**Low-profile lifting AGV for steel beams**

**Who and why**
- We move beams between stations in customers' fabrication halls. Cranes are the bottleneck.
- We need a driverless vehicle that creeps under a beam on its stands, lifts it and carries it on.
- We build and maintain these vehicles ourselves: 40 a year.

**Load and movement**
- Payload 10 t. Its centre of gravity lies within 300 mm of the deck's centre and up to 1 m above the floor.
- Single feet of load: up to 40 kN on 150 x 150 mm.
- Loaded speed at least 20 m/min; stop within 250 mm.
- Travel lengthwise and sideways, and turn on the spot, all loaded.
- Full lift in 20 s or less.

**Site**
- Beams lie across the path, undersides 670 mm above the floor. Lift them at least 25 mm clear.
- Stands leave a 2,000 mm passage.
- Vehicle at most 2,700 x 1,750 mm and 3,000 kg.
- Indoor concrete, with dips up to 8 mm under a wheel. Grinding dust; electrics to IP54.

**Energy**
- An 8-hour shift on one charge.
- Unattended recharge in 4 hours.

**Safety and service**
- Driverless-truck standard ISO 3691-4; stops to IEC 60204-1, category 1.
- If power fails, the load stays up, and one person can lower it from outside.
- Two people open the vehicle on site without a crane. Nothing they lift off weighs over 80 kg.

**Cost and making**
- Build cost below €60,000.
- Our trade is steel fabrication with a small machine shop. We stock plain sheet only, and there is no money for press tools.

---

**What 10 t does to a low vehicle**

Payload plus about 2.5 t of vehicle puts 123 kN on the floor. The beam's underside at 670 mm caps the height, and the passage caps the width. I settle on a body of 2,300 x 1,550 mm with the deck at 597 mm. Two lips along the long sides stand 12 mm higher, at 609 mm, and carry a crosswise beam. A 100 mm stroke takes them to 709 mm, 39 mm above the stands.

The narrow body makes tipping the first load case. Crabbing toward a load at the limit, the vehicle tips about casters that have trailed inward, 410 mm from the centreline. The load then has only 110 mm of lever. With the drive wheels pushing up, 98.1 x 0.11 + 25.1 x 0.40 - 13 x 0.82 = 10.2 kN m holds it down. A 0.5 m/s² stop asks 10 x 0.5 x 1.0 + 2.5 x 0.5 x 0.3 = 5.4 kN m. So every controlled stop follows that ramp.

**Carrying and driving are separate jobs**

Four steered drive wheels carrying everything would be simple to control. But each would see 31 kN on level floor, and a 250 x 110 mm polyurethane tyre bears 24.5 kN. It would also double the motors, which the cost aim resists. Instead, four bought casters carry the load, each with four 150 mm nylon wheels, and two steer-drive units on a diagonal move it. A caster normally takes (123 - 26) / 4 = 24 kN and is rated at 7.5 t.

Each drive unit hangs on a sprung arm, so that its wheel keeps its grip over dips. The pivot is 360 mm from the steering axis, and a swing of 1.6 degrees gives 10 mm each way at the wheel. Two springs at the tip, compressed 50 mm at 20 N/mm, press with 2 kN. The lever of 730/360 makes that 4 kN at the wheel, and the unit's own weight brings it to about 6 kN. That suits the empty vehicle. Under full load a 32 mm ram at 43 bar adds 3.5 kN at the tip, or 7 kN at the wheel. The pair then grips with 2 x 13 x 0.6 = 15.6 kN.

A pivot level with the arm plate, 374 mm up, would shift the wheel's load by more than the whole braking force. A knee takes the pin down to 85 mm, so the shift is 85/360, about a quarter.

Starting needs 12.5 x 0.5 + 2% of 123 = 8.7 kN, or 544 N m a wheel. A 6.4 N m motor through 90:1 gives 6.4 x 90 x 0.85 = 490 N m. I rate it at 480 continuous and 960 at peak, and the start lasts under a second. At 3,000 rpm the wheel could do 26 m/min; I set 25. The 4 N m brake holds 4 x 90 / 0.125 = 2.9 kN a wheel.

The motor, the reducer and the brake lie on the wheel axis, with the reducer reaching into the rim. Taper roller bearings on a hollow spindle and an end support locate the wheel, so the reducer carries torque only. Eight M10 screws clamp the web to the reducer's flange: 8 x 45 kN x 0.15 x 30 mm = 1,620 N m, against 960.

For steering, scrubbing the tyre on the spot takes up to 0.8 x 13 kN x 110/4 mm = 286 N m. A 750 W motor through 70:1 and a 5:1 ring gear is held to 500 N m. It turns the unit 110 degrees each way, enough to crab. A four-point slewing ring takes load and tilt in 52 mm of height.

**Lifting within 100 mm**

A scissor is the usual low lift. Starting at 6 degrees, its horizontal ram would need 106 / tan 6° = 1,010 kN. Four upright cylinders need 26.5 kN each with the load centred. With the load 300 mm toward a corner the worst takes 42 kN, which is 135 bar on a 63 mm bore. The pack's 5 L/min fills the four for 100 mm (1.25 L) in 15 s.

Each cylinder has its own proportional valve and stroke encoder, which keep the deck level, and its own load-holding valve. The pinned rods take the tilting moments. Close, long guides would fight the cylinders, so each 50 mm guide post runs in one short bronze bush with 0.6 mm of play and takes side load only.

The deck rises inside a fixed bevelled rim. Its aprons pass the rim with 3.9 mm of gap and still overlap it at full lift, so no edge closes on a hand.

**A frame and deck we can weld**

Forty a year suits laser-cut plate, sawn hollow section and welding; there are no press tools to pay off. Two S355 beams of 200 x 100 x 10 mm stand on a 20 mm sill plate, and cross members of the same section run over the casters. Even if one caster, trailed inward, carries 74 kN from cylinders 260 mm further out, a cross member sees 19 kN m, about 76 MPa of the 355 at which it yields. Threads and bearing seats that must line up are cut after welding.

Five hatches close the deck over the battery, the cabinet and the drive units. A solid plate spanning the 1,180 mm between deck beams under a 40 kN foot would need about 30 mm at 215 MPa, about 100 kg each. A 12 mm plate on two 80 x 80 x 6 mm ribs weighs 69 kg and sees about 105 MPa with the foot central. At the worst place I estimate 215 MPa, still to be tested.

Since we stock plain sheet, the 3 mm cover gets its tread by engraving. The skirts are folded 3 mm DC01, tucked under the bevel and screwed from below. Spindles, end supports and posts are turned. Only the wheel rim, with its deep recess, is worth a sand casting, in ductile iron.

**Power, cables and oil**

Sixteen lithium iron phosphate cells give 51.2 V x 280 Ah = 14.3 kWh. A mean draw of 1.5 kW for 8 hours takes 12 kWh. Sprung brushes under the floor charge at 100 A from a floor plate, so nobody plugs anything in.

Cables run in a tray on the centreline. Those to each drive unit hang in a free loop and drop through the slewing ring. Steel pipes follow the frame; only the pack, on rubber mounts, needs hoses.

**Building and opening it**

The frame is welded first, then the casters go on. The arms are pinned, and the finished drive units are raised under them. Lift, electrics, skirts and bumper follow. Then the deck comes down onto its cylinders, and hatches and cover go in last. For service, two people lift off the cover and then the hatches. For a new tyre, spindle and end support slide out of their bearings.

**Check against the brief**

- Payload 10 t at the stated centre of gravity: missed until stronger casters are found, though the vehicle stays upright in controlled stops. Lifting it at the limit is to be tested, since that needs 135 bar and I expect only about 140 after the valves. The casters are the weak spot. On a floor where two carry alone, I estimate 74 kN on one, which is its whole rating. A stronger type must be found, with a margin for the jolt at a dip's edge. It may need more room under the sill, but must trail no further inward, or the vehicle tips sooner.
- 40 kN foot: to be tested, at the estimated 215 MPa.
- Speed: met, 25 m/min. Stopping: to be tested. The ramp takes 0.417² / (2 x 0.5) = 174 mm, which leaves the controls 0.18 s to respond.
- Lengthwise and sideways travel: to be tested. Swinging the loaded casters should take 10 to 14 kN; the drives give 7.7 kN, and 15.4 briefly.
- Turning on the spot, loaded: missed from straight casters. The route must end in a tightening curve of about 0.2 m that swings them first, to be tested loaded. Do your customers' halls have room for it before every turn? If not, the turn must move to where there is: stronger drives would need more grip, and wheels pressed down harder bring the vehicle nearer to tipping.
- Lift time: met, 15 s. Clearance over the stands: met, 39 mm.
- Size: met, 2,323 x 1,550 mm over the push buttons. In the 2,000 mm passage 225 mm remain each side.
- Mass: met, about 2,500 kg.
- Floor dips: met for the drive wheels, with 10 mm of travel. The casters are unsprung, hence the 74 kN above.
- IP54: to be tested on boxes and electric units; the wheel bays are open below.
- Shift: to be tested, since the mean draw is an estimate. Recharge: met, 280 / 100 = 2.8 hours.
- ISO 3691-4: to be tested. The push buttons at one end stand 23 mm beyond the contact edge, so the scanners are the main guard and are never muted. Hoist rings would stand out 45 mm, so they are screwed in for hoisting only, and flush plugs close their threads in work.
- Category 1 stop: met by design. The drives ramp down in 0.417 / 0.5 = 0.83 s, then lose torque after 1 s.
- Power failure: met. The valves hold the load, and a hand pump in the side lowers it in about 50 strokes. If power fails at speed, however, the brakes close at once. With a high load at the limit, and the reducers' losses helping them, brakes of 8 N m would ask 13.9 kN m of the 10.2 that hold the vehicle down, and lift its trailing casters. So they are of 4 N m: (2 x 2.9 / 0.85 + 2% of 123) / 12.5 = 0.74 m/s² asks 8.0 kN m; whether the jolt as they close lifts a caster is to be tested. Parked, with the rams empty, they hold 5.8 kN instead of the 2 x 6 x 0.6 = 7.2 that the wheels grip. The model below still has the weak casters and lacks the tightening curve before a turn; it can't be released until both are settled.
- Opening by two people: met, about 70 kg for cover or hatch, though 35 kg each is heavy.
- Cost: not costed, so the €60,000 stays open until quotes for the bought parts and our shop hours are added up. Two drives instead of four, catalogue casters and cylinders, and a frame without special tooling serve it.

One more limit needs a load chart: 25.1 x 0.40 / 0.324 = 31 kN on the outer edge of one lip alone would tip the vehicle, and its far casters lift sooner, because the sprung drive wheels push up. The cylinders' pressure sensors show this, and the computer then blocks lift and travel.

design.py (build123d, millimetres) builds the pieces and their assembly, and ends with product, the parts list, where each made piece names the folder of its shop programs. Its other words: bodies: what moves as one, the first standing still; joins: how the copies of a body hold; joints: a tree, each at 0 in the pose drawn; stops: copies that meet at the end of a range; couples: gears, screws, belts and cables; followers: pushed along until they touch; rolls: how it runs on the floor; springs: their two ends; cables: drawn only; order: each copy with the way it comes from, and how far; show: about six seconds of the product at work; along: threaded on before the wire is fixed; carries: the load of its use; yearly: how many are made in a year; spec: the ratings, loads, sizes and flows of such a product; drives: what moves each axis; tools: tool points with their payload. Part 1 of 5:

FILE: design.py
"""Low-profile lifting AGV for steel beams: 10 t on a hydraulic deck, two steer-drive units and four casters."""

import math
from functools import cache

from build123d import *


def four(x, y):
    """The corners of a centred rectangle."""
    return [(x, y), (-x, y), (-x, -y), (x, -y)]


def polar(radius, angle):
    return radius * math.cos(math.radians(angle)), radius * math.sin(math.radians(angle))


def bolt_circle(count, d, start=0, at=(0, 0)):
    return [(at[0] + x, at[1] + y) for x, y in (polar(d / 2, start + 360 * k / count) for k in range(count))]


def opposite(points):
    """Points on one half of the vehicle, and the same half a turn further."""
    return [*points, *[(-x, -y) for x, y in points]]


# ---------------------------------------------------------------- sizes: standard parts

CLEAR = {3: 3.4, 4: 4.5, 5: 5.5, 6: 6.6, 8: 9, 10: 11, 12: 13.5, 16: 17.5, 20: 22}  # ISO 273 clearance holes
PITCH = {3: 0.5, 4: 0.7, 5: 0.8, 6: 1, 8: 1.25, 10: 1.5, 12: 1.75, 16: 2, 20: 2.5, 24: 3, 27: 2}  # M27 is the fine thread
TAP_DRILL = {3: 2.5, 4: 3.3, 5: 4.2, 6: 5, 8: 6.8, 10: 8.5, 12: 10.2, 16: 14, 20: 17.5, 24: 21, 27: 25}
CAP_HEAD = {3: (5.5, 2.5), 4: (7, 3), 5: (8.5, 4), 6: (10, 5), 8: (13, 6), 10: (16, 8), 12: (18, 10), 16: (24, 14)}  # ISO 4762: head, key
BUTTON_HEAD = {5: (9.5, 2.75, 3), 6: (10.5, 3.3, 4)}  # ISO 7380: head, height, key
LOCK_NUT = {5: (8, 4.7, 6.2), 8: (13, 6.8, 9.2), 16: (24, 14.8, 19.6)}  # ISO 7040: flats, metal, height
LEAD_IN = 0.8  # chamfer on spigots and bores
SLIP = 0.1  # play of a spigot in its register
CUP_GRIP, CONE_PLAY = 0.06, 0.03  # wheel bearings: the cups turn and are tight; the cones stand still and slide on their stubs, ISO 286 g6
PIPE_THREAD = (13.16, 1.337, 12)  # ISO 228 G1/4: outside, pitch, length
GROMMET, PLATE_GROMMET, SMALL_GROMMET = (40, 48, 58, 4), (24, 30, 38, 3), (8, 12, 16, 2)  # bore, hole, lips, their height
PRESS, TYRE_GRIP = 0.1, 0.2  # interference of a bronze bush, and of a press-on tyre

# ---------------------------------------------------------------- sizes: the outside

LENGTH, WIDTH, CORNER = 2300, 1550, 85
SHEET, BEND_R = 3, 3  # skirts, deck cover, aprons and boxes
SILL_Z, SILL_T = 200, 20
SILL_TOP = SILL_Z + SILL_T
SKIRT_Z, SKIRT_H, SEAM = SILL_Z - SHEET, 360, 3
SKIRT_TOP = SKIRT_Z + SKIRT_H - SEAM
BEVEL, BEVEL_Z = 40, SKIRT_Z + SKIRT_H
DECK_Z = BEVEL_Z + BEVEL
BEVEL_IN, DECK_EDGE = 35, 41  # the bevel stands still, and the deck slides up inside it past a gap that takes no finger
LIP_L, LIP_W, LIP_T = 1400, 100, 12
LIP_Y = WIDTH / 2 - DECK_EDGE - LIP_W / 2
HANDLE_L, HANDLE_W, HANDLE_T, HANDLE_MOUTH = 185, 90, 2, (138, 48)
HANDLE_X, HANDLE_Y = (-700, 0, 700), 395
TREAD, TREAD_PITCH, TREAD_LINES, TREAD_W = ((45, 0.3), (-45, 0.25)), 45, 56, 0.5  # lean and depth of each set of lines
BAND_L, BAND_W, BAND_T, BAND_R = 2000, 1250, 6, 8
CLEARANCE, BUMPER_H, BUMPER_R = 55, 55, 120
FLOOR_Z = CLEARANCE + BUMPER_H
HOIST_Y, HOIST_Z = 563, 507
HOIST_COLLAR = 44
STOP_Z, STOP_COLLAR, STOP_CUP, STOP_HEAD = 492, 57, 45, 30
PANEL_W, PANEL_H, PANEL_T, PANEL_Z = 410, 250, 6, 377
SCREEN_W, SCREEN_H, SCREEN_Z, GLASS = 204, 145, 353, (178, 120)
BUTTON_Y, BUTTON_Z, BUTTON_D, BUTTON_OUT = (-103, 0, 103), 468, 32, 16

# Fixings of the covers
FLANGE, FLANGE_HOLE, RELIEF = 35, 19, 3
TUCK, TUCK_PLAY = 16, 0.7  # the skirts' top edge is tucked in under the bevel
BEVEL_UNDER = BEVEL_Z - SHEET * math.sqrt(2)
SIDE_SCREW_X, END_SCREW_Y = (-850, -280, 280, 850), (-440, -150, 150, 440)
PANEL_WINDOW, PANEL_STUDS = (340, 225), four(188, 100)
SCREEN_CUT_OUT, SCREEN_DEPTH, SCREEN_SCREWS = (192, 138), 30, [(-60, 0), (60, 0)]  # 7-inch panel cut-out
BUTTON_HOLE = 22.3  # IEC 60947-5-1 panel hole
STOP_HOLE, STOP_DEPTH = 50.5, 36  # M50 cup
HANDLE_CUT_OUT, HANDLE_STUDS, HANDLE_DEPTH, HANDLE_ROOM = (144, 70), [(-83, 0), (83, 0)], 26, (194, 76)
EDGE_T, BUMPER_T, BUMPER_WINDOW = 20, 6, (1920, 1180)
CARRIER_W, CARRIER_H, CARRIER_WALL, CARRIER_R, CARRIER_HOLE = 20, 40, 2, 4, SMALL_GROMMET[1]
CARRIER_INSET = EDGE_T + CARRIER_W / 2
BUMPER_SCREWS = [*four(640, 604), *four(130, 604), *four(977, 150)]

# ---------------------------------------------------------------- sizes: frame

BEAM_W, BEAM_H, BEAM_WALL, BEAM_R, BEAM_Y = 100, 200, 10, 20, 565  # EN 10219 hollow section
BEAM_TOP = SILL_TOP + BEAM_H
LUG_T, LUG_W, LUG_TOP, HOIST_THREAD = 25, 120, 545, 24
BEAM_L = LENGTH - 2 * (SHEET + LUG_T)
CROSS_L = 2 * BEAM_Y - BEAM_W
SILL_INSET, SILL_WINDOW = 7, (1400, 1170)
FLOOR_T = 15
FLOOR_TOP = FLOOR_Z + FLOOR_T
OUTRIGGER_X, OUTRIGGER_T, END_POST_Y, END_POST_FOOT = (-950, -730, -410, 0, 410, 730, 950), 12, 260, 32
HORN_W, HORN_STEP = 24, 24
SEAT_L, SEAT_W, SEAT_T, SEAT_X, SEAT_Y = 340, 180, 20, 570, 650
SEAT_TOP = BEAM_TOP + SEAT_T

# ---------------------------------------------------------------- sizes: deck and lift

PAYLOAD, STROKE, UNDER_TRAVEL, OVER_TRAVEL = 10000, 100, 3, 7
DECK_T, DECK_INSET = 12, DECK_EDGE + SHEET
DECK_L, DECK_W, DECK_CORNER = LENGTH - 2 * DECK_INSET, WIDTH - 2 * DECK_INSET, CORNER - DECK_INSET * (2 - math.sqrt(2))
DECK_UNDER = DECK_Z - SHEET - DECK_T
APRON_Z, APRON_TOP = 475, DECK_UNDER + 7
RIB, RIB_WALL, RIB_R, RIB_X = 80, 6, 12, (-1020, -920, 920, 1020)  # EN 10219 hollow section
DECK_BEAM_L, DECK_BEAM_W, DECK_BEAM_Y, DECK_BEAM_VENT = 2120, 120, 650, (900, 0)
RIB_L = 2 * DECK_BEAM_Y - DECK_BEAM_W
HATCHES, HATCH_PITCH, HATCH_LEDGE, HATCH_PLAY, HATCH_RIB_X = 5, 350, 40, 2, 133
HATCH_X = [(k - HATCHES // 2) * HATCH_PITCH for k in range(HATCHES)]
DECK_OPENING = (HATCHES * HATCH_PITCH + HATCH_PLAY, RIB_L + 2 * HATCH_LEDGE)
HATCH_RIB_L = RIB_L - 2 * (HATCH_PLAY + 1)
LIFT_X, LIFT_Y, GUIDE_X = 650, 670, 490
RUNNER_L, RUNNER_W, RUNNER_T = 2 * LIFT_X + 110, 90, 25
RUNNER_POSTS, RUNNER_RODS = [(-GUIDE_X, 0), (GUIDE_X, 0)], [(-LIFT_X, 0), (LIFT_X, 0)]
RUNNER_Z = DECK_UNDER - RIB - RUNNER_T
CYLINDER_BORE, CYLINDER_OD, CYLINDER_ROD, CYLINDER_FLANGE, CYLINDER_SCREWS = 63, 78, 45, (130, 100, 18), four(50, 35)
ROD_SPIGOT, ROD_SOCKET, ROD_PIN, ROD_EYE = (30, 24), 34, 12, 15
POST_D, POST_L, POST_THREAD, POST_STUB, POST_RELIEF, POST_HOLE = 50, 165, 27, 23, (24, 4), (10, 12)
BUSH_COLLAR = 4
GUIDE_BORE, GUIDE_BUSH_L, GUIDE_BUSH_COLLAR, GUIDE_PLAY = 60, 30, 72, 0.6  # one short bush: the post may lean 1 degree in it
GUIDE_OD, GUIDE_L, GUIDE_FLANGE, GUIDE_FLANGE_T, GUIDE_SCREWS = 76, 42, 110, 15, bolt_circle(4, 93, 45)
GUIDE_TOP = RUNNER_Z - UNDER_TRAVEL - 4 - BUSH_COLLAR - SEAT_TOP
PIPE_D, PIPE_Y, PIPE_PITCH, PIPE_CLAMP, HOSE_D = 8, 580, 20, (30, 36, 28), 13  # DIN 3015-3 twin clamp
PIPE_Z = SEAT_TOP + PIPE_CLAMP[2] / 2

# ---------------------------------------------------------------- sizes: running gear

CASTER_X, CASTER_Y, CASTER_D, CASTER_TREAD, CASTER_CROWN, CASTER_LEG, CASTER_AXLE, TRAIL = 834, 455, 150, 50, 1000, 25, 45, 45
CASTER_PLATE, CASTER_BOLTS, CASTER_HEAD, CASTER_ROOM = (220, 150, 15), four(90, 42.5), 148, 161
CASTER_TRACKS = [side * (CASTER_LEG / 2 + (k + 1) + (k + 0.5) * CASTER_TREAD) for side in (-1, 1) for k in (0, 1)]  # four wheels, 1 mm apart
DRIVE_X, DRIVE_Y, DRIVE_ROOM = 370, 250, 330

# Wheel: lengths run along its axle from its middle plane, plus toward the motor
WHEEL_D, WHEEL_W, RIM_D, BAND_OD, TYRE_EDGE = 250, 110, 210, 220, 6
AXLE_Z = WHEEL_D / 2
RIM_LEAD = 14  # starts the tyre on the press
RIM_RECESS, RIM_DRAFT = (116, 186, -14), 3  # as cast: from, to, floor
WEB, WEB_BORE, WHEEL_SCREWS = (-8, 6), 32, bolt_circle(8, 60)
OUTPUT_PILOT_L, CARRIER_FLOAT = 6, 1  # the reducer's planet carrier is centred in the web and clamped to it, and floats in its own housing
BIG_BEARING, BIG_SEAT, BIG_SEAL = (140, 190, 32, 25), 10, (150, 190, 12)  # 32928: bore, outside, width, cup
SMALL_BEARING, SMALL_SEAT, SMALL_SEAL = (50, 90, 21.75, 17), -21, (62, 90, 10)  # 30210
SHAFT_BEARING, SHAFT_BEARING_SEAT, SUPPORT_BORE = (15, 32, 9), 10, 25  # 6002
CHEEK_IN, CHEEK_T, CHEEK_R, CHEEK_BORE, CHEEK_NOTCH, CHEEK_SEAT = 62, 25, 102, 150, (70, 42), (198, 2)
CHEEK_OUT, CHEEK_FIXTURE = CHEEK_IN + CHEEK_T - CHEEK_SEAT[1], [(-85, 85), (85, 85), (-60, 140), (60, 140)]
GUARD_L, GUARD_Z, GUARD_SLOT, GUARD_TIES = 150, WHEEL_D + 6, (12, 8), four(26, 44)
HUB_FLANGE, HUB_FLANGE_T, HUB_SCREWS, SHIM_T = 196, 12, bolt_circle(8, 174, 22.5), 1
SPINDLE_FACE = CHEEK_OUT + HUB_FLANGE_T
SUPPORT_FACE = -(CHEEK_OUT + SHIM_T + HUB_FLANGE_T)
REDUCER_D, REDUCER_FLANGE_T, MOTOR_FACE, TRACTION_RATIO = 122, 10, 135, 90
TRACTION_MOTOR = dict(frame=130, pilot=110, circle=145, screw=8, shaft=22, reach=45, flange=12, length=170, rotor=70)  # 130 servo flange
BRAKE_D, BRAKE_L, BRAKE_DISC, BRAKE_PLATE, BRAKE_BORE, BRAKE_HUB = 103, 42.8, 7, 6, 14, (30, 20)
BRAKE_SCREWS, CAP_SCREWS, SUPPORT_THREAD = bolt_circle(3, 90, 90), bolt_circle(3, 136, 90), 14
CAP_D, CAP_L, CAP_WALL, CAP_FLANGE, CAP_FLANGE_T, CAP_END = 122, 60, 4, 150, 6, 8
GLAND_AT, GLAND_H, GLAND_THREAD = (0, -30), 22, (12, 1.5, 8)  # EN 62444 M12: outside, pitch, length

# Steering
TOP_Z, TOP_T, TOP_BORE, TOP_SEAT = 287, 25, 110, (243, 1)
RING_Z, RING_H, RING_STEP, RING_BORE, RACE_D, RING_FACE = TOP_Z + TOP_T - TOP_SEAT[1], 52, 5, 150, 240, 35
INNER_SCREWS, OUTER_SCREWS, RING_SINK = bolt_circle(8, 190, 22.5), bolt_circle(12, 290, 15), 14
MODULE, RING_TEETH, PINION_TEETH, ENCODER_TEETH, BACKLASH = 3, 110, 22, 18, 0.25
RING_PILOT = MODULE * (RING_TEETH - 4)
PINION_AT = (MODULE * (RING_TEETH + PINION_TEETH) / 2, 0)
ENCODER_ANGLE = 12 * 360 / RING_TEETH
ENCODER_AT = polar(MODULE * (RING_TEETH + ENCODER_TEETH) / 2, ENCODER_ANGLE)
TOP_HALF, NOSE_X, NOSE_Y, EAR_Y = 125, 255, 58, 165
TOP_OUTLINE = [(-TOP_HALF, -TOP_HALF), (105, -TOP_HALF), (150, -NOSE_Y), (NOSE_X, -NOSE_Y), (NOSE_X, NOSE_Y), (180, EAR_Y), (80, EAR_Y), (40, TOP_HALF),
               (-TOP_HALF, TOP_HALF)]
TOP_FIXTURE = four(88, 104)
PINION_Z, PINION_W, PINION_BORE, PINION_KEY, PINION_RECESS = RING_Z + 8, 32, 22, (6, 13.8), (36, 10)  # DIN 6885 key 6 x 6
PINION_HUB = (44, 20)
GEAR_FRAME, GEAR_PILOT, GEAR_L, GEAR_SINK, STEER_RATIO = 90, 80, 110, (15, 9), 70
GEAR_SCREWS = bolt_circle(4, 100, 45)
STEER_MOTOR = dict(frame=80, pilot=70, circle=90, screw=6, shaft=19, reach=32, flange=10, length=125, rotor=46)  # 80 servo flange
ENCODER_D, ENCODER_L, ENCODER_PILOT, ENCODER_SHAFT, ENCODER_SCREWS = 58, 50, 36, 10, bolt_circle(3, 48, ENCODER_ANGLE)
ENCODER_PILOT_L, ENCODER_REACH = 10, 30  # 58 mm clamping flange
ENCODER_POCKET, ENCODER_FLOOR, ENCODER_SEAT, ENCODER_FACE, ENCODER_HUB = 60, 6, 11.5, 10, (30, 9)
ENCODER_Z = TOP_Z + TOP_T - ENCODER_FLOOR
STEER_RANGE, STEER_STOP, STOP_POST_D, STOP_POST_L, STOP_THREAD = 110, 114, 40, 75, (16, 24)
STEER_STOPS = [tuple(Vector(*at).rotate(Axis.Z, way * STEER_STOP))[:2]
               for way, at in ((1, (115, EAR_Y + STOP_POST_D / 2)), (-1, (190, -NOSE_Y - STOP_POST_D / 2)))]

# Suspension: x runs from the steering axis toward the pivot
ARM_SEAT = (RING_PILOT + SLIP, 2)
ARM_Z, ARM_T, ARM_HALF, ARM_TIP, ARM_END, ARM_NECK = RING_Z + RING_H - ARM_SEAT[1], 25, 170, -DRIVE_X - 46, 400, (215, -95)
ARM_BORE, ARM_BORE_EDGE = 100, 3
ARM_TOP, ARM_FIXTURE = ARM_Z + ARM_T, [(-290, -130), (-290, 130), (185, 130), (190, -25)]
ARM_RIB_Y, ARM_RIB_T, ARM_RIB_H, ARM_RIB_TIP = 67.5, 25, 45, 30
# A knee takes the pivot down below the axle, inboard of the caster: drive and brake forces shift the wheel's load by a quarter of themselves
PIVOT_X, PIVOT_Y, PIVOT_Z, SWING = 360, 90, 85, 1.6
BOSS_W, BOSS_L, BOSS_BORE, PIVOT_BUSH_L, PIVOT_BUSH_COLLAR = 70, 170, 48, 45, 64
KNEE, KNEE_L = (140, BOSS_W, 6, 12), ARM_Z - PIVOT_Z - BOSS_W / 2  # EN 10219 hollow section
PIN_D, PIN_PLAY, PIN_END, CIRCLIP = 40, 0.06, 6, (37.5, 1.85)  # DIN 471 groove and its width
PIVOT_LUG_T, PIVOT_LUG_R, PIVOT_LUG_TOP = 25, 35, 330
PIVOT_LUG_Y = BOSS_L / 2 + BUSH_COLLAR + 0.5
PIN_GROOVE = PIVOT_LUG_Y + PIVOT_LUG_T + 0.5
PAD_L, PAD_W, PAD_T, SPRING_Y = 310, 50, 20, 125
PAD_TOP = SILL_TOP + BEAM_W + PAD_T
SPRING_OD, SPRING_WIRE, SPRING_COILS, SPRING_L, SPRING_FREE, SPRING_SEAT = 80, 8, 5.5, 155, 205, (82, 3)
SPRING_Z = ARM_TOP - SPRING_SEAT[1]
PILLAR_NECK, PILLAR_D, PILLAR_NECK_L, PILLAR_SLOT = 26, 44, 64.2, (62, 30)
PILLAR_L = SPRING_Z + SPRING_L - PAD_TOP
BRIDGE_L, BRIDGE_W, BRIDGE_T, BRIDGE_SINK = 350, 100, 25, (26, 16)
BRIDGE_Z = SPRING_Z + SPRING_L - SPRING_SEAT[1]
RAM, RAM_D, RAM_ROD, RAM_PORT, RAM_PORT_Y, RAM_SCREWS = (60, 90, 76), 32, 20, 20, 22, [(0, -33), (0, 33)]
RAM_TRAVEL, RAM_PISTON, RAM_L, RAM_FLATS, RAM_THREAD = 22, 14, 76, (17, 6), (6, 12)
RAM_PAD, RAM_PAD_PIN, RAM_PAD_SEAT = (40, 13), 20, (42, 4)  # DIN 6321 pad
ROLLER_BORE, ROLLER_D, ROLLER_W, ROLLER_PIN_GRIP = 10, 30, 15, 0.02  # NATR 10 track roller
FORK, FORK_TOE, FORK_WEB, FORK_GROOVE, FORK_SINK = (30, 32), 10, 7, 3, (11, 3.5)
FORK_SLOT = (ROLLER_W + 0.2, ROLLER_D / 2 + 1)
FORK_SEAT = FORK_SLOT[1] + FORK_WEB
ROLLER_Z = ARM_TOP - RAM_PAD_SEAT[1] + RAM_PAD[1] + ROLLER_D / 2

# ---------------------------------------------------------------- sizes: power pack and electrics

PACK_PORTS, PACK_TOP, NIPPLE, PUMP_PLUG = [(45, 20), (10, 20)], 160, (19, 22), (-30, 130, 191)
PACK_X, PACK_Y, PACK_AXIS, PACK_FEET, MOUNT_D, MOUNT_H = 1000, -90, 95, four(92, 170), 30, 20
VALVES_AT, VALVES, VALVE_SCREWS, VALVE_SECTIONS, VALVE_ROW = (1020, 390), (80, 230, 90), [(-54, 10), (54, -90)], (10, 40, 70, 100), 20
VALVE_PLUGS, PRELOAD_PORT, HAND_PORTS = [(-100, 70), (-100, 35)], (80, 55), [(30, 55), (55, 55)]  # along the block's side, and up
ACCUMULATOR_AT, ACCUMULATOR_D, ACCUMULATOR_H, ACCUMULATOR_STUD = (-20, -60), 106, 135, (18, 1.5, 12)
BOX_L, BOX_LIP, LID_SCREW_X, LID_SCREW_IN = 620, 25, (-270, 0, 270), 8
LID_STANDOFF, GASKET = (7.1, 8), (9, 7)  # self-clinching M5: shank, length; foam strip: width, free thickness
LID_GAP = LID_STANDOFF[1] - SHEET
BOX_W, BOX_H, BOX_X, BOX_Y = 436, 275, 368, 263
ENTRY_X, ENTRY_Z = (-258, -138, 32, 232), 230
CONTROL_W, CONTROL_H, CONTROL_X, CONTROL_ENTRY_Z = 170, 145, -998, 112
CELL, CELLS, MODULE_END, MODULE_END_H, MODULE_Y = (71.7, 174, 204), 8, 16, 145, (-53, 123)
MODULE_BOLTS = four((CELLS * CELL[0] + MODULE_END) / 2, 60)
BOX_BOLTS = [(x, at + y) for at in MODULE_Y for x, y in MODULE_BOLTS]
MODULE_POLES, MODULE_POLE_H, MODULE_SOCKET, MODULE_EYE = [(-251, -60), (251, -60)], 10, (100, 0), (24, 228)
GEAR_PLATE, GEAR_PLATE_Y = (610, 390, 10), 15
GEAR_PLATE_SCREWS = [at for at in BOX_BOLTS if at[1] in (MODULE_Y[0] - 60, MODULE_Y[1] + 60)]
FOOT_T, FOOT_L, PLUG_H = 4, 20, 16
# Units that stand on two feet: length, width, height, and the places of the plugs on top
TRACTION_DRIVE = (190, 66, 110, [(-70, 0), (-20, 0), (20, 0), (70, 0)])
STEER_DRIVE = (190, 44, 100, [(-70, 0), (-20, 0), (20, 0), (70, 0)])
CONTACTOR = (80, 56, 80, [(-26, 0), (0, 14), (26, 0)])
CONVERTER = (130, 60, 50, [(-45, 0), (45, 0)])
FUSE_BAR = (500, 40, 60, [(x, 0) for x in (-235, -138, -68, 32, 102, 232)])
COMPUTER = (190, 130, 50, [(-65, -35), (-65, 35), (0, 0), (65, -35), (65, 35), (-25, -35), (-25, 35), (25, 35)])
SAFETY = (190, 110, 55, [(-70, -30), (-70, 30), (-20, 0), (30, -30), (30, 30), (70, -30), (70, 30), (-20, 30)])
FUSE_BLOCK = (110, 22, 50, [(35, 0), (-20, 0)])
BMS = (550, 60, 130, [(x, 0) for x in (-258, -210, -172, -138, 32, 232, 130, -60)])
BMS_AT = (0, -174)
TRACTION_DRIVE_AT, STEER_DRIVE_AT = [(32, 45), (-138, 45)], [(102, 45), (-68, 45)]
CONTACTOR_AT, CONVERTER_AT, FUSE_BAR_AT = [(-235, 20), (245, 80)], (170, 60), (0, 187)
COMPUTER_AT, SAFETY_AT, FUSE_BLOCK_AT = (-140, 0), (130, 0), (150, 67)
BOARD, BOARD_CORNER, BOARD_AT, BOARD_HOLES, STANDOFF = (140, 90, 1.6), 3, (195, -120), four(64, 39), 10
BOARD_OUTPUTS, BOARD_SUPPLY, BOARD_INPUTS = [(x, -37) for x in (-42, -14, 14, 42)], (-42, 36), (20, 36)
TRAY_L, TRAY_W, TRAY_H, TRAY_SLOT, TRAY_SLOT_X, TRAY_SCREWS = 1720, 136, 30, (150, 100), range(-700, 701, 200), [(-CASTER_X, 0), (CASTER_X, 0)]
HUB_Y, HUB_SOCKETS, HUB_EARS = -200, (-66, -44, -22, 0, 22, 44, 66), 92
SCANNER_AT, SCANNER_HOLE, SCANNER_SCREWS, SCAN_Z = (1030, 660), 78, [(-55, -22), (-55, 22)], 186
SOUNDER_AT, SOUNDER_HOLE, SOUNDER_SCREWS = (-1065, -440), 50, [(0, -45), (0, 45)]
ANTENNA_AT, ANTENNA_SCREWS, CABLE_HOLE = (-1060, 440), [(0, -30), (0, 30)], PLATE_GROMMET[1]
CHARGER_AT, CHARGER_SCREWS, CHARGER_HOLE = (850, 0), [(-70, 0), (70, 0)], 50
READER_AT, READER_D, READER_H = (-850, 0), 70, 50
# In the band on the far side: place, body, its depth, flange, screws
ISOLATOR = ((-35, 5), 54, 60, (90, 62), [(-36, 0), (36, 0)])
RESCUE = ((42, 5), 22, 35, (54, 32), [(-20, 0), (20, 0)])
HAND_PUMP = ((-580, 0), 54, 60, (110, 62), four(44, 20))
SERVICE_UNITS = (ISOLATOR, RESCUE, HAND_PUMP)
HAND_PUMP_PORTS, LEVER_PIVOT, LEVER_L, LEVER_BAR = (14, -14), (-28, 0, 40), 460, 16
EDGE_CABLE_AT, EDGE_FLOOR_AT = (930, 345), (930, 235)


# ---------------------------------------------------------------- features that many pieces share

def octagon(length, width, corner):
    x, y = length / 2, width / 2
    return opposite([(x, corner - y), (x, y - corner), (x - corner, y), (corner - x, y)])


def body_outline(inset):
    return octagon(LENGTH - 2 * inset, WIDTH - 2 * inset, CORNER - inset * (2 - math.sqrt(2)))


def shifted(points, at):
    return [(at[0] + x, at[1] + y) for x, y in points]


def rod(d, z0, z1, at=((0, 0),), mode=Mode.ADD):
    """Upright round bars from z0 to z1."""
    with Locations(*[(x, y, (z0 + z1) / 2) for x, y in at]):
        Cylinder(d / 2, abs(z1 - z0), mode=mode)


def bore(d, z0, z1, at=((0, 0),)):
    rod(d, z0, z1, at, Mode.SUBTRACT)


def block(length, width, z0, z1, at=((0, 0),), mode=Mode.ADD):
    with Locations(*[(x, y, (z0 + z1) / 2) for x, y in at]):
        Box(length, width, abs(z1 - z0), mode=mode)


def holes(d, at):
    """Holes along z, right through."""
    with Locations(*at):
        Hole(d / 2)


def blind_threads(size, depth, mouths):
    """Tapped holes that go down from each mouth, drilled three pitches deeper."""
    r, end = TAP_DRILL[size] / 2, depth + 3 * PITCH[size]
    drill = revolve(half_section([(0, 0), (size, 0), (size, -depth), (2 * r, -depth), (2 * r, -end), (0, -end - 0.6 * r)]), Axis.Z, mode=Mode.PRIVATE)
    with Locations(*mouths):
        add(drill, mode=Mode.SUBTRACT)


def chamfered(profile):
    """The corners (diameter, z) of a turned outline; a third number breaks that corner."""
    points = []
    for k, (d, z, *edge) in enumerate(profile):
        for near in (profile[k - 1], profile[(k + 1) % len(profile)]) if edge else ():
            step = Vector(near[0] / 2 - d / 2, near[1] - z).normalized() * edge[0]
            points.append((d + 2 * step.X, z + step.Y))
        points += [] if edge else [(d, z)]
    return points


def half_section(profile):
    """The sketch that is revolved about Z."""
    with BuildSketch(Plane.XZ) as section:
        Polygon(*[(d / 2, z) for d, z in chamfered(profile)], align=None)
    return section.sketch


def folded(line, t, r, plane=Plane.XY):
    """The section of a sheet, t thick, that is bent along a middle line with inside radius r."""
    line = [Vector(*p) for p in line]
    ways = [(b - a).normalized() for a, b in zip(line, line[1:])]
    turns = list(zip([ways[0], *ways], [*ways, ways[-1]]))
    mitres = [Vector(0, 0, 1).cross(a + b) * (t / 2 / (1 + a.dot(b))) for a, b in turns]
    with BuildSketch() as section:
        Polygon(*[p + m for p, m in zip(line, mitres)], *[p - m for p, m in zip(line, mitres)][::-1], align=None)
        for p, m, (a, b) in list(zip(line, mitres, turns))[1:-1]:
            inward = m * math.copysign(1, a.cross(b).Z)
            fillet(section.vertices().sort_by_distance(p + inward)[0], r)
            fillet(section.vertices().sort_by_distance(p - inward)[0], r + t)
    return plane * section.sketch


def hollow_section(w, h, wall, r):
    with BuildSketch(Plane.YZ) as section:
        RectangleRounded(w, h, r)
        RectangleRounded(w - 2 * wall, h - 2 * wall, r - wall, mode=Mode.SUBTRACT)
    return section.sketch


def end_wall(length, width, t, r, corner=CORNER):
    """The plan of an end wall with both corner facets, wrapped round an octagon."""
    x, y, corner = length / 2 + t / 2, width / 2 + t / 2, corner + t / 2 * (2 - math.sqrt(2))
    return folded([(x - corner, -y), (x, corner - y), (x, y - corner), (x - corner, y)], t, r)


def side_wall_length(length, t, corner=CORNER):
    """What is left between the facets of two end walls."""
    return length - 2 * corner - t * (math.sqrt(2) / 2 + 1 - math.sqrt(2))


def gear(teeth, z=0):
    """Involute teeth of 20 degrees; the first points along X."""
    pitch = MODULE * teeth / 2
    base, root, tip = pitch * math.cos(math.radians(20)), pitch - 1.25 * MODULE, pitch + MODULE
    involute = lambda r: math.sqrt(max(r * r / base / base - 1, 0)) - math.acos(min(base / r, 1))
    half = lambda r: math.degrees((math.pi * MODULE / 2 - BACKLASH / 2) / (2 * pitch) + involute(pitch) - involute(r))
    start = max(base, root)
    point = lambda r, side: (*polar(r, side * half(r)), z)
    tooth = [Edge.make_three_point_arc(*[point(r, side) for r in (start, pitch, tip)]) for side in (-1, 1)]
    tooth += [Edge.make_line(point(root, side), point(start, side)) for side in (-1, 1) if start > root]
    tooth += [Edge.make_line(point(tip, -1), point(tip, 1)), Edge.make_line(point(root, 1), (*polar(root, 360 / teeth - half(root)), z))]
    outline = Face(Wire([edge.rotate(Axis.Z, 360 * k / teeth) for k in range(teeth) for edge in tooth]))
    return outline if outline.normal_at().Z > 0 else -outline


def feet(unit, at=(0, 0), across=False):
    """The two screw holes of an electrical unit."""
    reach = (unit[0] + FOOT_L) / 2
    return shifted([(0, -reach), (0, reach)] if across else [(-reach, 0), (reach, 0)], at)


# ---------------------------------------------------------------- frame, welded

CASTERS = four(CASTER_X, CASTER_Y)
DRIVES = opposite([(DRIVE_X, -DRIVE_Y)])
BMS_SCREWS = feet(BMS, BMS_AT)
CONTROL_FEET = feet(COMPUTER, COMPUTER_AT) + feet(SAFETY, SAFETY_AT) + feet(FUSE_BLOCK, FUSE_BLOCK_AT)
CONTROL_SCREWS = [(CONTROL_X - y, x) for x, y in CONTROL_FEET]
SKIRT_SCREWS = opposite([(x, FLANGE_HOLE - WIDTH / 2) for x in SIDE_SCREW_X] + [(LENGTH / 2 - FLANGE_HOLE, y) for y in END_SCREW_Y])
SILL_THREADS = {
    4: shifted(ANTENNA_SCREWS, ANTENNA_AT),
    5: opposite(shifted(SCANNER_SCREWS, SCANNER_AT)) + shifted(SOUNDER_SCREWS, SOUNDER_AT) + CONTROL_SCREWS,
    6: SKIRT_SCREWS,
    8: shifted(PACK_FEET, (PACK_X, PACK_Y)) + shifted(VALVE_SCREWS, VALVES_AT),
}
SILL_BOLTS = [at for caster in CASTERS for at in shifted(CASTER_BOLTS, caster)]
FLOOR_THREADS = [*BUMPER_SCREWS, *shifted(CHARGER_SCREWS, CHARGER_AT), *shifted(CHARGER_SCREWS, READER_AT), *shifted(BOX_BOLTS + BMS_SCREWS, (BOX_X, BOX_Y)),
                 *[(-x, -y) for x, y in shifted(GEAR_PLATE_SCREWS, (BOX_X, BOX_Y))]]
SERVICE_THREADS = [at for unit in SERVICE_UNITS for at in shifted(unit[4], unit[0])]
CROSS_THREADS = {5: [(HUB_Y - HUB_EARS, 0), (HUB_Y + HUB_EARS, 0)], 6: [(0, 0)]}
SEAT_CYLINDER, SEAT_GUIDE = (LIFT_X - SEAT_X, LIFT_Y - SEAT_Y), (GUIDE_X - SEAT_X, LIFT_Y - SEAT_Y)
SEAT_THREADS = {6: [(0, PIPE_Y - SEAT_Y)], 8: shifted(GUIDE_SCREWS, SEAT_GUIDE), 12: shifted(CYLINDER_SCREWS, SEAT_CYLINDER)}
CROSS_FACE, KNEE_ROOM = CASTER_X - BEAM_W / 2, 2 * (PIVOT_LUG_Y + PIVOT_LUG_T)
PILLARS = [(0, -SPRING_Y), (0, SPRING_Y)]
PILLAR_RUN_OUT = opposite([(DRIVE_Y + y, 0) for _, y in PILLARS])


@cache
def make_sill_plate():
    with BuildPart() as sill:
        with BuildSketch():
            Polygon(*body_outline(SILL_INSET), align=None)
            RectangleRounded(*SILL_WINDOW, 40, mode=Mode.SUBTRACT)
            with Locations(*opposite([((CROSS_FACE + DRIVE_X) / 2, PIVOT_Y - DRIVE_Y)])):
                Rectangle(CROSS_FACE - DRIVE_X, KNEE_ROOM, mode=Mode.SUBTRACT)  # takes the pivot lugs
        extrude(amount=SILL_T)
        holes(SCANNER_HOLE, opposite([SCANNER_AT]))
        holes(SOUNDER_HOLE, [SOUNDER_AT])
        holes(CABLE_HOLE, [ANTENNA_AT, *opposite([EDGE_CABLE_AT])])
        holes(CLEAR[16], SILL_BOLTS)
        for size, at in SILL_THREADS.items():
            holes(size, at)
    return sill.part


@cache
def make_floor_plate():
    x0, x1, y0, y1 = DRIVE_X, CROSS_FACE + 6, -CASTER_Y - 10, PIVOT_Y - DRIVE_Y + KNEE_ROOM / 2 + 15
    with BuildPart() as floor:
        with BuildSketch():
            Rectangle(BAND_L - 2 * BAND_T, BAND_W - 2 * BAND_T)
            with Locations(*DRIVES):
                Circle(DRIVE_ROOM, mode=Mode.SUBTRACT)
            with Locations(*four(CASTER_X + CASTER_ROOM, CASTER_Y + CASTER_ROOM)):
                RectangleRounded(4 * CASTER_ROOM, 4 * CASTER_ROOM, CASTER_ROOM, mode=Mode.SUBTRACT)
            with Locations(*opposite([((x0 + x1) / 2, (y0 + y1) / 2)])):
                RectangleRounded(x1 - x0, y1 - y0, 10, mode=Mode.SUBTRACT)  # round the arm's pivot
        extrude(amount=FLOOR_T)
        holes(CHARGER_HOLE, [CHARGER_AT])
        holes(READER_D + 2, [READER_AT])
        holes(CABLE_HOLE, opposite([EDGE_FLOOR_AT]))
        holes(8, FLOOR_THREADS)
    return floor.part


@cache
def make_band_end():
    with BuildPart() as band:
        extrude(end_wall(BAND_L - 2 * BAND_T, BAND_W - 2 * BAND_T, BAND_T, BAND_R), SILL_Z - FLOOR_Z)
    return band.part


@cache
def make_band_side():
    with BuildPart() as band:
        with BuildSketch():
            Rectangle(side_wall_length(BAND_L - 2 * BAND_T, BAND_T), SILL_Z - FLOOR_Z)
        extrude(amount=BAND_T)
    return band.part


@cache
def make_service_band():
    with BuildPart() as band:
        add(make_band_side())
        for at, d, *_ in SERVICE_UNITS:
            holes(d + 1, [at])
        holes(5, SERVICE_THREADS)
    return band.part


@cache
def make_main_beam():
    with BuildPart() as beam:
        extrude(hollow_section(BEAM_W, BEAM_H, BEAM_WALL, BEAM_R), BEAM_L / 2, both=True)
        bore(8, 0, BEAM_H)  # vent for welding
    return beam.part


@cache
def make_cross_member():
    with BuildPart() as member:
        extrude(hollow_section(BEAM_W, BEAM_H, BEAM_WALL, BEAM_R), CROSS_L / 2, both=True)
        for size, at in CROSS_THREADS.items():
            bore(size, 0, BEAM_H, at)
    return member.part


@cache
def make_middle_member():
    with BuildPart() as member:
        extrude(hollow_section(BEAM_W, BEAM_W, BEAM_WALL, BEAM_R), CROSS_L / 2, both=True)
        bore(CLEAR[16], 0, BEAM_W, PILLAR_RUN_OUT)  # the taps and screws of the spring pads run out here
    return member.part


@cache
def make_hoist_lug():
    with BuildPart() as lug:
        with BuildSketch():
            with Locations((0, (SILL_TOP + LUG_TOP) / 2 - HOIST_Z)):
                Rectangle(LUG_W, LUG_TOP - SILL_TOP)
            fillet(vertices().group_by(Axis.Y)[-1], 20)
        extrude(amount=LUG_T)
        holes(HOIST_THREAD, [(0, 0)])
    return lug.part


def horn(face):
    """The top of a post behind the skirt at face, from outside in: a step for the skirt's tucked edge, then the seat of the bevel."""
    drop = SHEET * math.sqrt(2) + 2 * TUCK_PLAY
    steps = ((SILL_INSET, drop), (HORN_STEP, drop), (HORN_STEP - drop / 2, 0), (SILL_INSET + HORN_W, 0))
    return [(face - inset, BEVEL_UNDER + inset - below) for inset, below in steps]


@cache
def make_outrigger():
    root, top = BEAM_Y + BEAM_W / 2, horn(WIDTH / 2)
    outer, inner = top[0][0], top[-1][0]
    with BuildPart() as rib:
        with BuildSketch():
            Polygon((root, SILL_TOP), (outer, SILL_TOP), *top, (inner, BEAM_TOP), (root, BEAM_TOP), align=None)
            fillet(vertices().sort_by_distance((inner, BEAM_TOP))[0], 3)
            with Locations(((root + outer) / 2, (SILL_TOP + BEAM_TOP) / 2)):
                Circle(35, mode=Mode.SUBTRACT)
        extrude(amount=OUTRIGGER_T / 2, both=True)
    return rib.part


@cache
def make_end_post():
    top = horn(LENGTH / 2)
    with BuildPart() as post:
        with BuildSketch():
            Polygon((top[0][0] - END_POST_FOOT, SILL_TOP), (top[0][0], SILL_TOP), *top, align=None)
        extrude(amount=OUTRIGGER_T / 2, both=True)
    return post.part


@cache
def make_lift_seat():
    with BuildPart() as seat:
        with BuildSketch():
            RectangleRounded(SEAT_L, SEAT_W, 10)
        extrude(amount=SEAT_T)
        holes(CYLINDER_OD + 2, [SEAT_CYLINDER])
        holes(GUIDE_OD + 2, [SEAT_GUIDE])
        for size, at in SEAT_THREADS.items():
            holes(size, at)
    return seat.part


@cache
def make_pivot_lug():
    back, top, heel = CROSS_FACE - DRIVE_X - PIVOT_X, PIVOT_LUG_TOP - PIVOT_Z, polar(PIVOT_LUG_R, -20)
    with BuildPart() as lug:
        with BuildSketch():
            with BuildLine():
                Polyline(heel, (back, FLOOR_TOP - PIVOT_Z), (back, top), (-PIVOT_LUG_R, top), (-PIVOT_LUG_R, 0))
                ThreePointArc((-PIVOT_LUG_R, 0), (0, -PIVOT_LUG_R), heel)
            make_face()
        extrude(amount=PIVOT_LUG_T)
        holes(PIN_D, [(0, 0)])
    return lug.part


@cache
def make_spring_pad():
    with BuildPart() as pad:
        with BuildSketch():
            RectangleRounded(PAD_W, PAD_L, 10)
        extrude(amount=PAD_T)
        holes(16, PILLARS)
    return pad.part


# ---------------------------------------------------------------- skirts and bumper

def skirt_section(face, plane):
    """A skirt whose outside lies at face, with its bottom flange and its tucked top edge."""
    y, z0, z1 = face - SHEET / 2, SKIRT_Z + SHEET / 2, BEVEL_UNDER - TUCK_PLAY - SHEET / math.sqrt(2) + SHEET / 2
    return folded([(face - FLANGE, z0), (y, z0), (y, z1), (y - TUCK, z1 + TUCK)], SHEET, BEND_R, plane)


def facet(side):
    """The middle of a corner facet at the height of its stop button; z points out."""
    return Plane(((LENGTH - CORNER) / 2, side * (WIDTH - CORNER) / 2, STOP_Z), (-side, 1, 0), (1, side, 0)).location


END_FACE = Plane((LENGTH / 2, 0, 0), (0, 1, 0), (1, 0, 0)).location


@cache
def make_side_skirt():
    with BuildPart() as skirt:
        extrude(skirt_section(WIDTH / 2, Plane.YZ), LENGTH / 2 - CORNER - SHEET, both=True)
        chamfer(skirt.edges().filter_by(lambda edge: abs(edge.length - SHEET) < 0.01).group_by(Axis.Z)[-1], TUCK)  # clears the bevel's mitres
        bore(CLEAR[6], SKIRT_Z, SILL_Z, [(x, WIDTH / 2 - FLANGE_HOLE) for x in SIDE_SCREW_X])
    return skirt.part


@cache
def make_end_skirt():
    flanged, bend = WIDTH / 2 - CORNER - 12, BEND_R + SHEET
    x, y, corner = (LENGTH - SHEET) / 2, (WIDTH - SHEET) / 2, CORNER - SHEET / 2 * (2 - math.sqrt(2))
    tip = SHEET / 2 * math.sqrt(2) / 2
    facet_end = (LENGTH / 2 - CORNER - tip, WIDTH / 2 - tip)
    with BuildPart() as skirt:
        extrude(folded([(facet_end[0], -facet_end[1]), (x, corner - y), (x, y - corner), facet_end], SHEET, BEND_R, Plane.XY.offset(SKIRT_Z)),
                SKIRT_TOP - SKIRT_Z)
        with Locations((x, 0, SKIRT_Z), (x, 0, SKIRT_TOP)):
            Box(2 * SHEET, 2 * (flanged + RELIEF), 2 * (bend + SHEET / 2), mode=Mode.SUBTRACT)
        extrude(skirt_section(LENGTH / 2, Plane.XZ), flanged, both=True)
        bore(CLEAR[6], SKIRT_Z, SILL_Z, [(LENGTH / 2 - FLANGE_HOLE, y) for y in END_SCREW_Y])
        with Locations(*[END_FACE * Pos(y, HOIST_Z) for y in (-HOIST_Y, HOIST_Y)]):
            Cylinder(HOIST_COLLAR / 2 + 1, 4 * SHEET, mode=Mode.SUBTRACT)
        with Locations(facet(-1), facet(1)):
            Cylinder(STOP_HOLE / 2, 4 * SHEET, mode=Mode.SUBTRACT)
    return skirt.part


@cache
def make_control_skirt():
    with BuildPart() as skirt:
        add(make_end_skirt())
        with BuildSketch(Plane(END_FACE * Pos(0, PANEL_Z))):
            RectangleRounded(*PANEL_WINDOW, 8)
            with Locations(*PANEL_STUDS):
                Circle(CLEAR[6] / 2)
        extrude(amount=-SHEET, mode=Mode.SUBTRACT)
    return skirt.part


# The bevel is eight strips, welded to the posts and at their mitres; their lower inside edges follow this outline
BEVEL_FOOT = [Vector(x, y, BEVEL_Z - SHEET / math.sqrt(2)) for x, y in body_outline(SHEET / math.sqrt(2))]


def bevel_place(k):
    a, b = BEVEL_FOOT[k], BEVEL_FOOT[(k + 1) % 8]
    along = (b - a).normalized()
    return Plane((a + b) / 2, along, along.cross(Vector(0, 0, 1)) + Vector(0, 0, 1)).location


def bevel_outline(k):
    half, mitre, slope = (BEVEL_FOOT[k + 1] - BEVEL_FOOT[k]).length / 2, BEVEL_IN * math.tan(math.radians(22.5)), BEVEL_IN * math.sqrt(2)
    with BuildSketch() as strip:
        Polygon((-half, 0), (half, 0), (half - mitre, slope), (mitre - half, slope), align=None)
    return strip.sketch


@cache
def make_end_bevel():
    with BuildPart() as strip:
        extrude(bevel_outline(0), SHEET)
    return strip.part


@cache
def make_corner_bevel():
    with BuildPart() as strip:
        extrude(bevel_outline(1), SHEET)
    return strip.part


@cache
def make_side_bevel():
    with BuildPart() as strip:
        extrude(bevel_outline(2), SHEET)
    return strip.part


@cache
def make_control_panel():
    with BuildPart() as panel:
        with BuildSketch():
            RectangleRounded(PANEL_W, PANEL_H, 3)
            with Locations((0, SCREEN_Z - PANEL_Z)):
                RectangleRounded(*SCREEN_CUT_OUT, 3, mode=Mode.SUBTRACT)
        extrude(amount=PANEL_T)
        holes(BUTTON_HOLE, [(y, BUTTON_Z - PANEL_Z) for y in BUTTON_Y])
    return panel.part


@cache
def make_hoist_plug():
    # Closes a lug's thread in work, flush with the skirt. For hoisting, swivel hoist rings M24 of 2 t take its place, on the lug's bare face.
    # They carry the empty vehicle only, under a spreader frame: two diagonal ones may take it all, 1.3 t each of their 2
    with BuildPart() as plug:
        revolve(half_section([*shank(HOIST_THREAD, SHEET + LUG_T)[:2], (HOIST_THREAD, -SHEET), (HOIST_COLLAR, -SHEET),
                              (HOIST_COLLAR, 0, 0.5), (0, 0)]), Axis.Z)
        with BuildSketch():
            SlotOverall(18, 4)  # for a flat bar
        extrude(amount=-5, mode=Mode.SUBTRACT)
    return plug.part


@cache
def make_bumper_plate():
    with BuildPart() as plate:
        with BuildSketch():
            RectangleRounded(LENGTH - 2 * EDGE_T, WIDTH - 2 * EDGE_T, BUMPER_R - EDGE_T)
            RectangleRounded(*BUMPER_WINDOW, CASTER_ROOM, mode=Mode.SUBTRACT)
        extrude(amount=BUMPER_T)
        holes(2 * CASTER_ROOM + 10, CASTERS)
        holes(CLEAR[8], BUMPER_SCREWS)
    return plate.part


@cache
def make_bumper_carrier():
    x, y = LENGTH / 2 - CARRIER_INSET, WIDTH / 2 - CARRIER_INSET
    section = Pos(0, -y) * hollow_section(CARRIER_W, CARRIER_H, CARRIER_WALL, CARRIER_R)
    with BuildPart() as tube:
        with BuildLine() as middle:
            FilletPolyline((0, -y), (x, -y), (x, y), (0, y), radius=BUMPER_R - CARRIER_INSET)
        sweep(section, middle.wire())
        with Locations(Location((0, EDGE_FLOOR_AT[1], 0), (0, 90, 0))):
            bore(CARRIER_HOLE, 0, LENGTH)  # for the contact edge's cable
    return tube.part


# ---------------------------------------------------------------- deck, welded

HANDLES = [(x, y) for y in (HANDLE_Y, -HANDLE_Y) for x in HANDLE_X]


@cache
def make_deck_cover(tread=TREAD):
    # Tread sheet of 70 kg that lies between the lips and lifts off by its six handles. Its chequer is engraved, not rolled
    with BuildPart() as cover:
        with BuildSketch():
            Polygon(*body_outline(DECK_EDGE), align=None)
            with Locations((0, LIP_Y + LIP_W / 2), (0, -LIP_Y - LIP_W / 2)):
                RectangleRounded(LIP_L + 2 * HATCH_PLAY, 2 * (LIP_W + HATCH_PLAY), 3, mode=Mode.SUBTRACT)
            with Locations(*HANDLES):
                RectangleRounded(*HANDLE_CUT_OUT, 3, mode=Mode.SUBTRACT)
                with Locations(*HANDLE_STUDS):
                    Circle(CLEAR[8] / 2, mode=Mode.SUBTRACT)
        extrude(amount=SHEET)
        for angle, depth in tread:
            with BuildSketch(Plane.XY.offset(SHEET).rotated((0, 0, angle))):
                with GridLocations(0, TREAD_PITCH, 1, TREAD_LINES):
                    Rectangle(LENGTH + WIDTH, TREAD_W)
            extrude(amount=-depth, mode=Mode.SUBTRACT)
    return cover.part


@cache
def make_deck_plate():
    # A frame round one opening over battery, cabinet and drive units; its seams along the opening are dressed flush for the hatches
    with BuildPart() as plate:
        with BuildSketch():
            Polygon(*body_outline(DECK_INSET), align=None)
            fillet(vertices(), BEND_R + 2)
            RectangleRounded(*DECK_OPENING, 10, mode=Mode.SUBTRACT)
        extrude(amount=DECK_T)
    return plate.part


@cache
def make_deck_hatch():
    # Spans from one deck beam to the other on two ribs of its own, and is lifted out by its slots, 70 kg; any of the five fits any place.
    # A foot of 150 x 150 with 40 kN, the most that the load chart gives, stresses it to 215 MPa at worst and sags it 2 mm
    with BuildPart() as hatch:
        with BuildSketch():
            RectangleRounded(HATCH_PITCH - HATCH_PLAY, DECK_OPENING[1] - 2 * HATCH_PLAY, 10)
            with Locations((0, -HANDLE_Y), (0, HANDLE_Y)):
                RectangleRounded(*HANDLE_ROOM, 10, mode=Mode.SUBTRACT)
        extrude(amount=DECK_T)
    return hatch.part


@cache
def make_deck_lip():
    with BuildPart() as lip:
        with BuildSketch():
            RectangleRounded(LIP_L, LIP_W, 3)
        extrude(amount=SHEET + LIP_T)
    return lip.part


# Under the deck
@cache
def make_deck_beam():
    with BuildPart() as beam:
        extrude(hollow_section(DECK_BEAM_W, RIB, RIB_WALL, RIB_R), DECK_BEAM_L / 2, both=True)
        bore(8, -RIB, 0, [DECK_BEAM_VENT])  # vent for welding
    return beam.part


@cache
def make_deck_rib():
    with BuildPart() as rib:
        extrude(hollow_section(RIB, RIB, RIB_WALL, RIB_R), RIB_L / 2, both=True)
        bore(8, -RIB, 0)  # vent for welding
    return rib.part


@cache
def make_hatch_rib():
    with BuildPart() as rib:
        extrude(hollow_section(RIB, RIB, RIB_WALL, RIB_R), HATCH_RIB_L / 2, both=True)
    return rib.part


@cache
def make_deck_runner():
    # Is pinned to two cylinders, carries two guide posts, and is the lower flange of its deck beam
    with BuildPart() as runner:
        with BuildSketch():
            RectangleRounded(RUNNER_L, RUNNER_W, 15)
        extrude(amount=RUNNER_T)
        holes(POST_THREAD, RUNNER_POSTS)
        holes(ROD_SOCKET, RUNNER_RODS)
        with Locations(Location((0, 0, RUNNER_T / 2), (-90, 0, 0))):
            bore(CLEAR[ROD_PIN], 0, RUNNER_W, RUNNER_RODS)
            bore(ROD_PIN, -RUNNER_W, 0, RUNNER_RODS)
    return runner.part

@cache
def make_end_apron():
    with BuildPart() as apron:
        extrude(end_wall(DECK_L, DECK_W, SHEET, BEND_R, DECK_CORNER), APRON_TOP - APRON_Z)
    return apron.part


@cache
def make_side_apron():
    with BuildPart() as apron:
        with BuildSketch():
            Rectangle(side_wall_length(DECK_L, SHEET, DECK_CORNER), APRON_TOP - APRON_Z)
        extrude(amount=SHEET)
    return apron.part


# ---------------------------------------------------------------- lift guides
# A turned outline runs up the outside and back down the bore: (diameter, z, chamfer).

def collar_bush(shaft, seat_d, length, collar):
    """The bore is turned large by what it closes in under the press. It is fitted with grease."""
    outside, inside = seat_d + PRESS, shaft + PRESS
    return [(outside, -length, LEAD_IN), (outside, 0), (collar, 0), (collar, BUSH_COLLAR, 0.5), (inside, BUSH_COLLAR, 1), (inside, -length, LEAD_IN)]


POST = [(0, -POST_L), (POST_D, -POST_L, 3), (POST_D, 0, 1), (POST_RELIEF[0], 0), POST_RELIEF, (POST_THREAD, POST_RELIEF[1]),
        (POST_THREAD, POST_STUB, 2), (0, POST_STUB)]
GUIDE_BUSH = collar_bush(POST_D + GUIDE_PLAY, GUIDE_BORE, GUIDE_BUSH_L, GUIDE_BUSH_COLLAR)
GUIDE_HOUSING = [(GUIDE_OD, GUIDE_TOP - GUIDE_L, 1), (GUIDE_OD, 0), (GUIDE_FLANGE, 0, LEAD_IN), (GUIDE_FLANGE, GUIDE_FLANGE_T, LEAD_IN),
                 (GUIDE_OD, GUIDE_FLANGE_T), (GUIDE_OD, GUIDE_TOP, LEAD_IN),
                 (GUIDE_BORE, GUIDE_TOP, 1), (GUIDE_BORE, GUIDE_TOP - GUIDE_L, 1)]


@cache
def make_guide_post():
    with BuildPart() as post:
        revolve(half_section(POST), Axis.Z)
        with Locations(Location((0, 0, POST_HOLE[1] - POST_L), (90, 0, 0))):
            Hole(POST_HOLE[0] / 2)  # for a tommy bar
    return post.part


@cache
def make_guide_bush():
    with BuildPart() as bush:
        revolve(half_section(GUIDE_BUSH), Axis.Z)
    return bush.part


@cache
def make_guide_housing():
    with BuildPart() as housing:
        revolve(half_section(GUIDE_HOUSING), Axis.Z)
        holes(CLEAR[8], GUIDE_SCREWS)
    return housing.part


# ---------------------------------------------------------------- suspension

ARM_PILLARS = shifted(PILLARS, (-DRIVE_X, 0))
PIVOT_BUSH = collar_bush(PIN_D, BOSS_BORE, PIVOT_BUSH_L, PIVOT_BUSH_COLLAR)
PIN_HALF = PIN_GROOVE + CIRCLIP[1] + PIN_END
PIVOT_PIN = [(0, -PIN_HALF), (PIN_D - PIN_PLAY, -PIN_HALF, 1.5), (PIN_D - PIN_PLAY, PIN_HALF, 1.5), (0, PIN_HALF)]
STOP_POST = [(0, -STOP_POST_L), (STOP_POST_D, -STOP_POST_L, 2), (STOP_POST_D, 0, 0.5), (0, 0)]
PILLAR = [(PILLAR_NECK, 0, 0.5), (PILLAR_NECK, PILLAR_NECK_L), (PILLAR_D, PILLAR_NECK_L), (PILLAR_D, PILLAR_L, 2), (CLEAR[16], PILLAR_L), (CLEAR[16], 0)]


@cache
def make_arm_plate():
    with BuildPart() as plate:
        with BuildSketch():
            Polygon((ARM_TIP, -ARM_HALF), (100, -ARM_HALF), ARM_NECK, (ARM_NECK[0], ARM_HALF), (ARM_TIP, ARM_HALF), align=None)
            fillet(vertices().group_by(Axis.X)[1], 120)
            fillet(vertices().group_by(Axis.X)[0], 20)
            with Locations(*ARM_PILLARS):
                SlotOverall(*PILLAR_SLOT, mode=Mode.SUBTRACT)
        extrude(amount=ARM_T)
        holes(ARM_BORE, [(0, 0)])
        chamfer(plate.edges().filter_by(GeomType.CIRCLE).sort_by_distance((0, 0, ARM_T))[0], ARM_BORE_EDGE)  # the cables pass here
        bore(ARM_SEAT[0], 0, ARM_SEAT[1])  # seat and register of the slewing ring
        bore(SPRING_SEAT[0], ARM_T - SPRING_SEAT[1], ARM_T, ARM_PILLARS)
        holes(CLEAR[12], OUTER_SCREWS)
        holes(CLEAR[STOP_THREAD[0]], STEER_STOPS)
        holes(RAM_PAD_PIN, [(-DRIVE_X, 0)])
        bore(RAM_PAD_SEAT[0], ARM_T - RAM_PAD_SEAT[1], ARM_T, [(-DRIVE_X, 0)])
        holes(CLEAR[6], ARM_FIXTURE)  # hold it on the mill
    return plate.part


@cache
def make_knee_plate():
    # Is butt-welded to the arm plate, under the ribs
    with BuildPart() as plate:
        with BuildSketch():
            with Locations(ARM_NECK):
                Rectangle(ARM_END - ARM_NECK[0], ARM_HALF - ARM_NECK[1], align=(Align.MIN, Align.MIN))
        extrude(amount=ARM_T)
    return plate.part


@cache
def make_steering_stop():
    # Meets the top plate of the wheel box at STEER_STOP
    with BuildPart() as post:
        revolve(half_section(STOP_POST), Axis.Z)
        blind_threads(*STOP_THREAD, [Location()])
    return post.part


@cache
def make_arm_rib():
    tip, end = ARM_TIP + 10, ARM_END - 8
    with BuildPart() as rib:
        with BuildSketch():
            Polygon((tip, 0), (end, 0), (end, ARM_RIB_H), (-100, ARM_RIB_H), (tip, ARM_RIB_TIP), align=None)
        extrude(amount=ARM_RIB_T / 2, both=True)
    return rib.part


@cache
def make_arm_knee():
    with BuildPart() as knee:
        extrude(hollow_section(*KNEE), KNEE_L / 2, both=True)
        bore(8, 0, BOSS_W)  # vent for welding
    return knee.part


@cache
def make_arm_boss():
    with BuildPart() as boss:
        block(BOSS_W, BOSS_W, -BOSS_L / 2, BOSS_L / 2)
        holes(BOSS_BORE, [(0, 0)])
        chamfer(boss.edges().filter_by(GeomType.CIRCLE), LEAD_IN)
    return boss.part


@cache
def make_pivot_bush():
    with BuildPart() as bush:
        revolve(half_section(PIVOT_BUSH), Axis.Z)
    return bush.part


@cache
def make_pivot_pin():
    with BuildPart() as pin:
        revolve(half_section(PIVOT_PIN), Axis.Z)
        for side in (-1, 1):
            z0, z1 = side * PIN_GROOVE, side * (PIN_GROOVE + CIRCLIP[1])
            revolve(half_section([(CIRCLIP[0], z0), (PIN_D, z0), (PIN_D, z1), (CIRCLIP[0], z1)]), Axis.Z, mode=Mode.SUBTRACT)
    return pin.part


@cache
def make_spring_pillar():
    with BuildPart() as pillar:
        revolve(half_section(PILLAR), Axis.Z)
    return pillar.part


@cache
def make_suspension_spring():
    with BuildPart() as spring:
        rod(SPRING_OD, 0, SPRING_L)
        holes(SPRING_OD - 2 * SPRING_WIRE, [(0, 0)])
    return spring.part


@cache
def make_spring_bridge():
    with BuildPart() as bridge:
        with BuildSketch():
            RectangleRounded(BRIDGE_W, BRIDGE_L, 30)
        extrude(amount=BRIDGE_T)
        bore(SPRING_SEAT[0], 0, SPRING_SEAT[1], PILLARS)
        with Locations(*[(x, y, BRIDGE_T) for x, y in PILLARS]):
            CounterBoreHole(CLEAR[16] / 2, BRIDGE_SINK[0] / 2, BRIDGE_SINK[1])  # the deck's handles hang over these heads
        holes(CLEAR[8], RAM_SCREWS)
    return bridge.part


@cache
def make_ram_fork():
    # The pad travels 9 mm to each side as the arm swings. The roller follows it, so the rod feels 100 N of side load under its 3.5 kN
    with BuildPart() as fork:
        block(*FORK, -FORK_TOE, FORK_SEAT + FORK_GROOVE)
        block(FORK[0], FORK_SLOT[0], -FORK_TOE, FORK_SLOT[1], mode=Mode.SUBTRACT)
        block(RAM_FLATS[0] + SLIP, FORK[1], FORK_SEAT, FORK_SEAT + FORK_GROOVE, mode=Mode.SUBTRACT)  # the rod's flats clock it
        holes(CLEAR[RAM_THREAD[0]], [(0, 0)])
        bore(FORK_SINK[0], FORK_SLOT[1], FORK_SLOT[1] + FORK_SINK[1])
        with Locations(Rot(90, 0, 0)):
            Hole((ROLLER_BORE - ROLLER_PIN_GRIP) / 2)
    return fork.part


# ---------------------------------------------------------------- steer-drive unit

FACE = WHEEL_W / 2
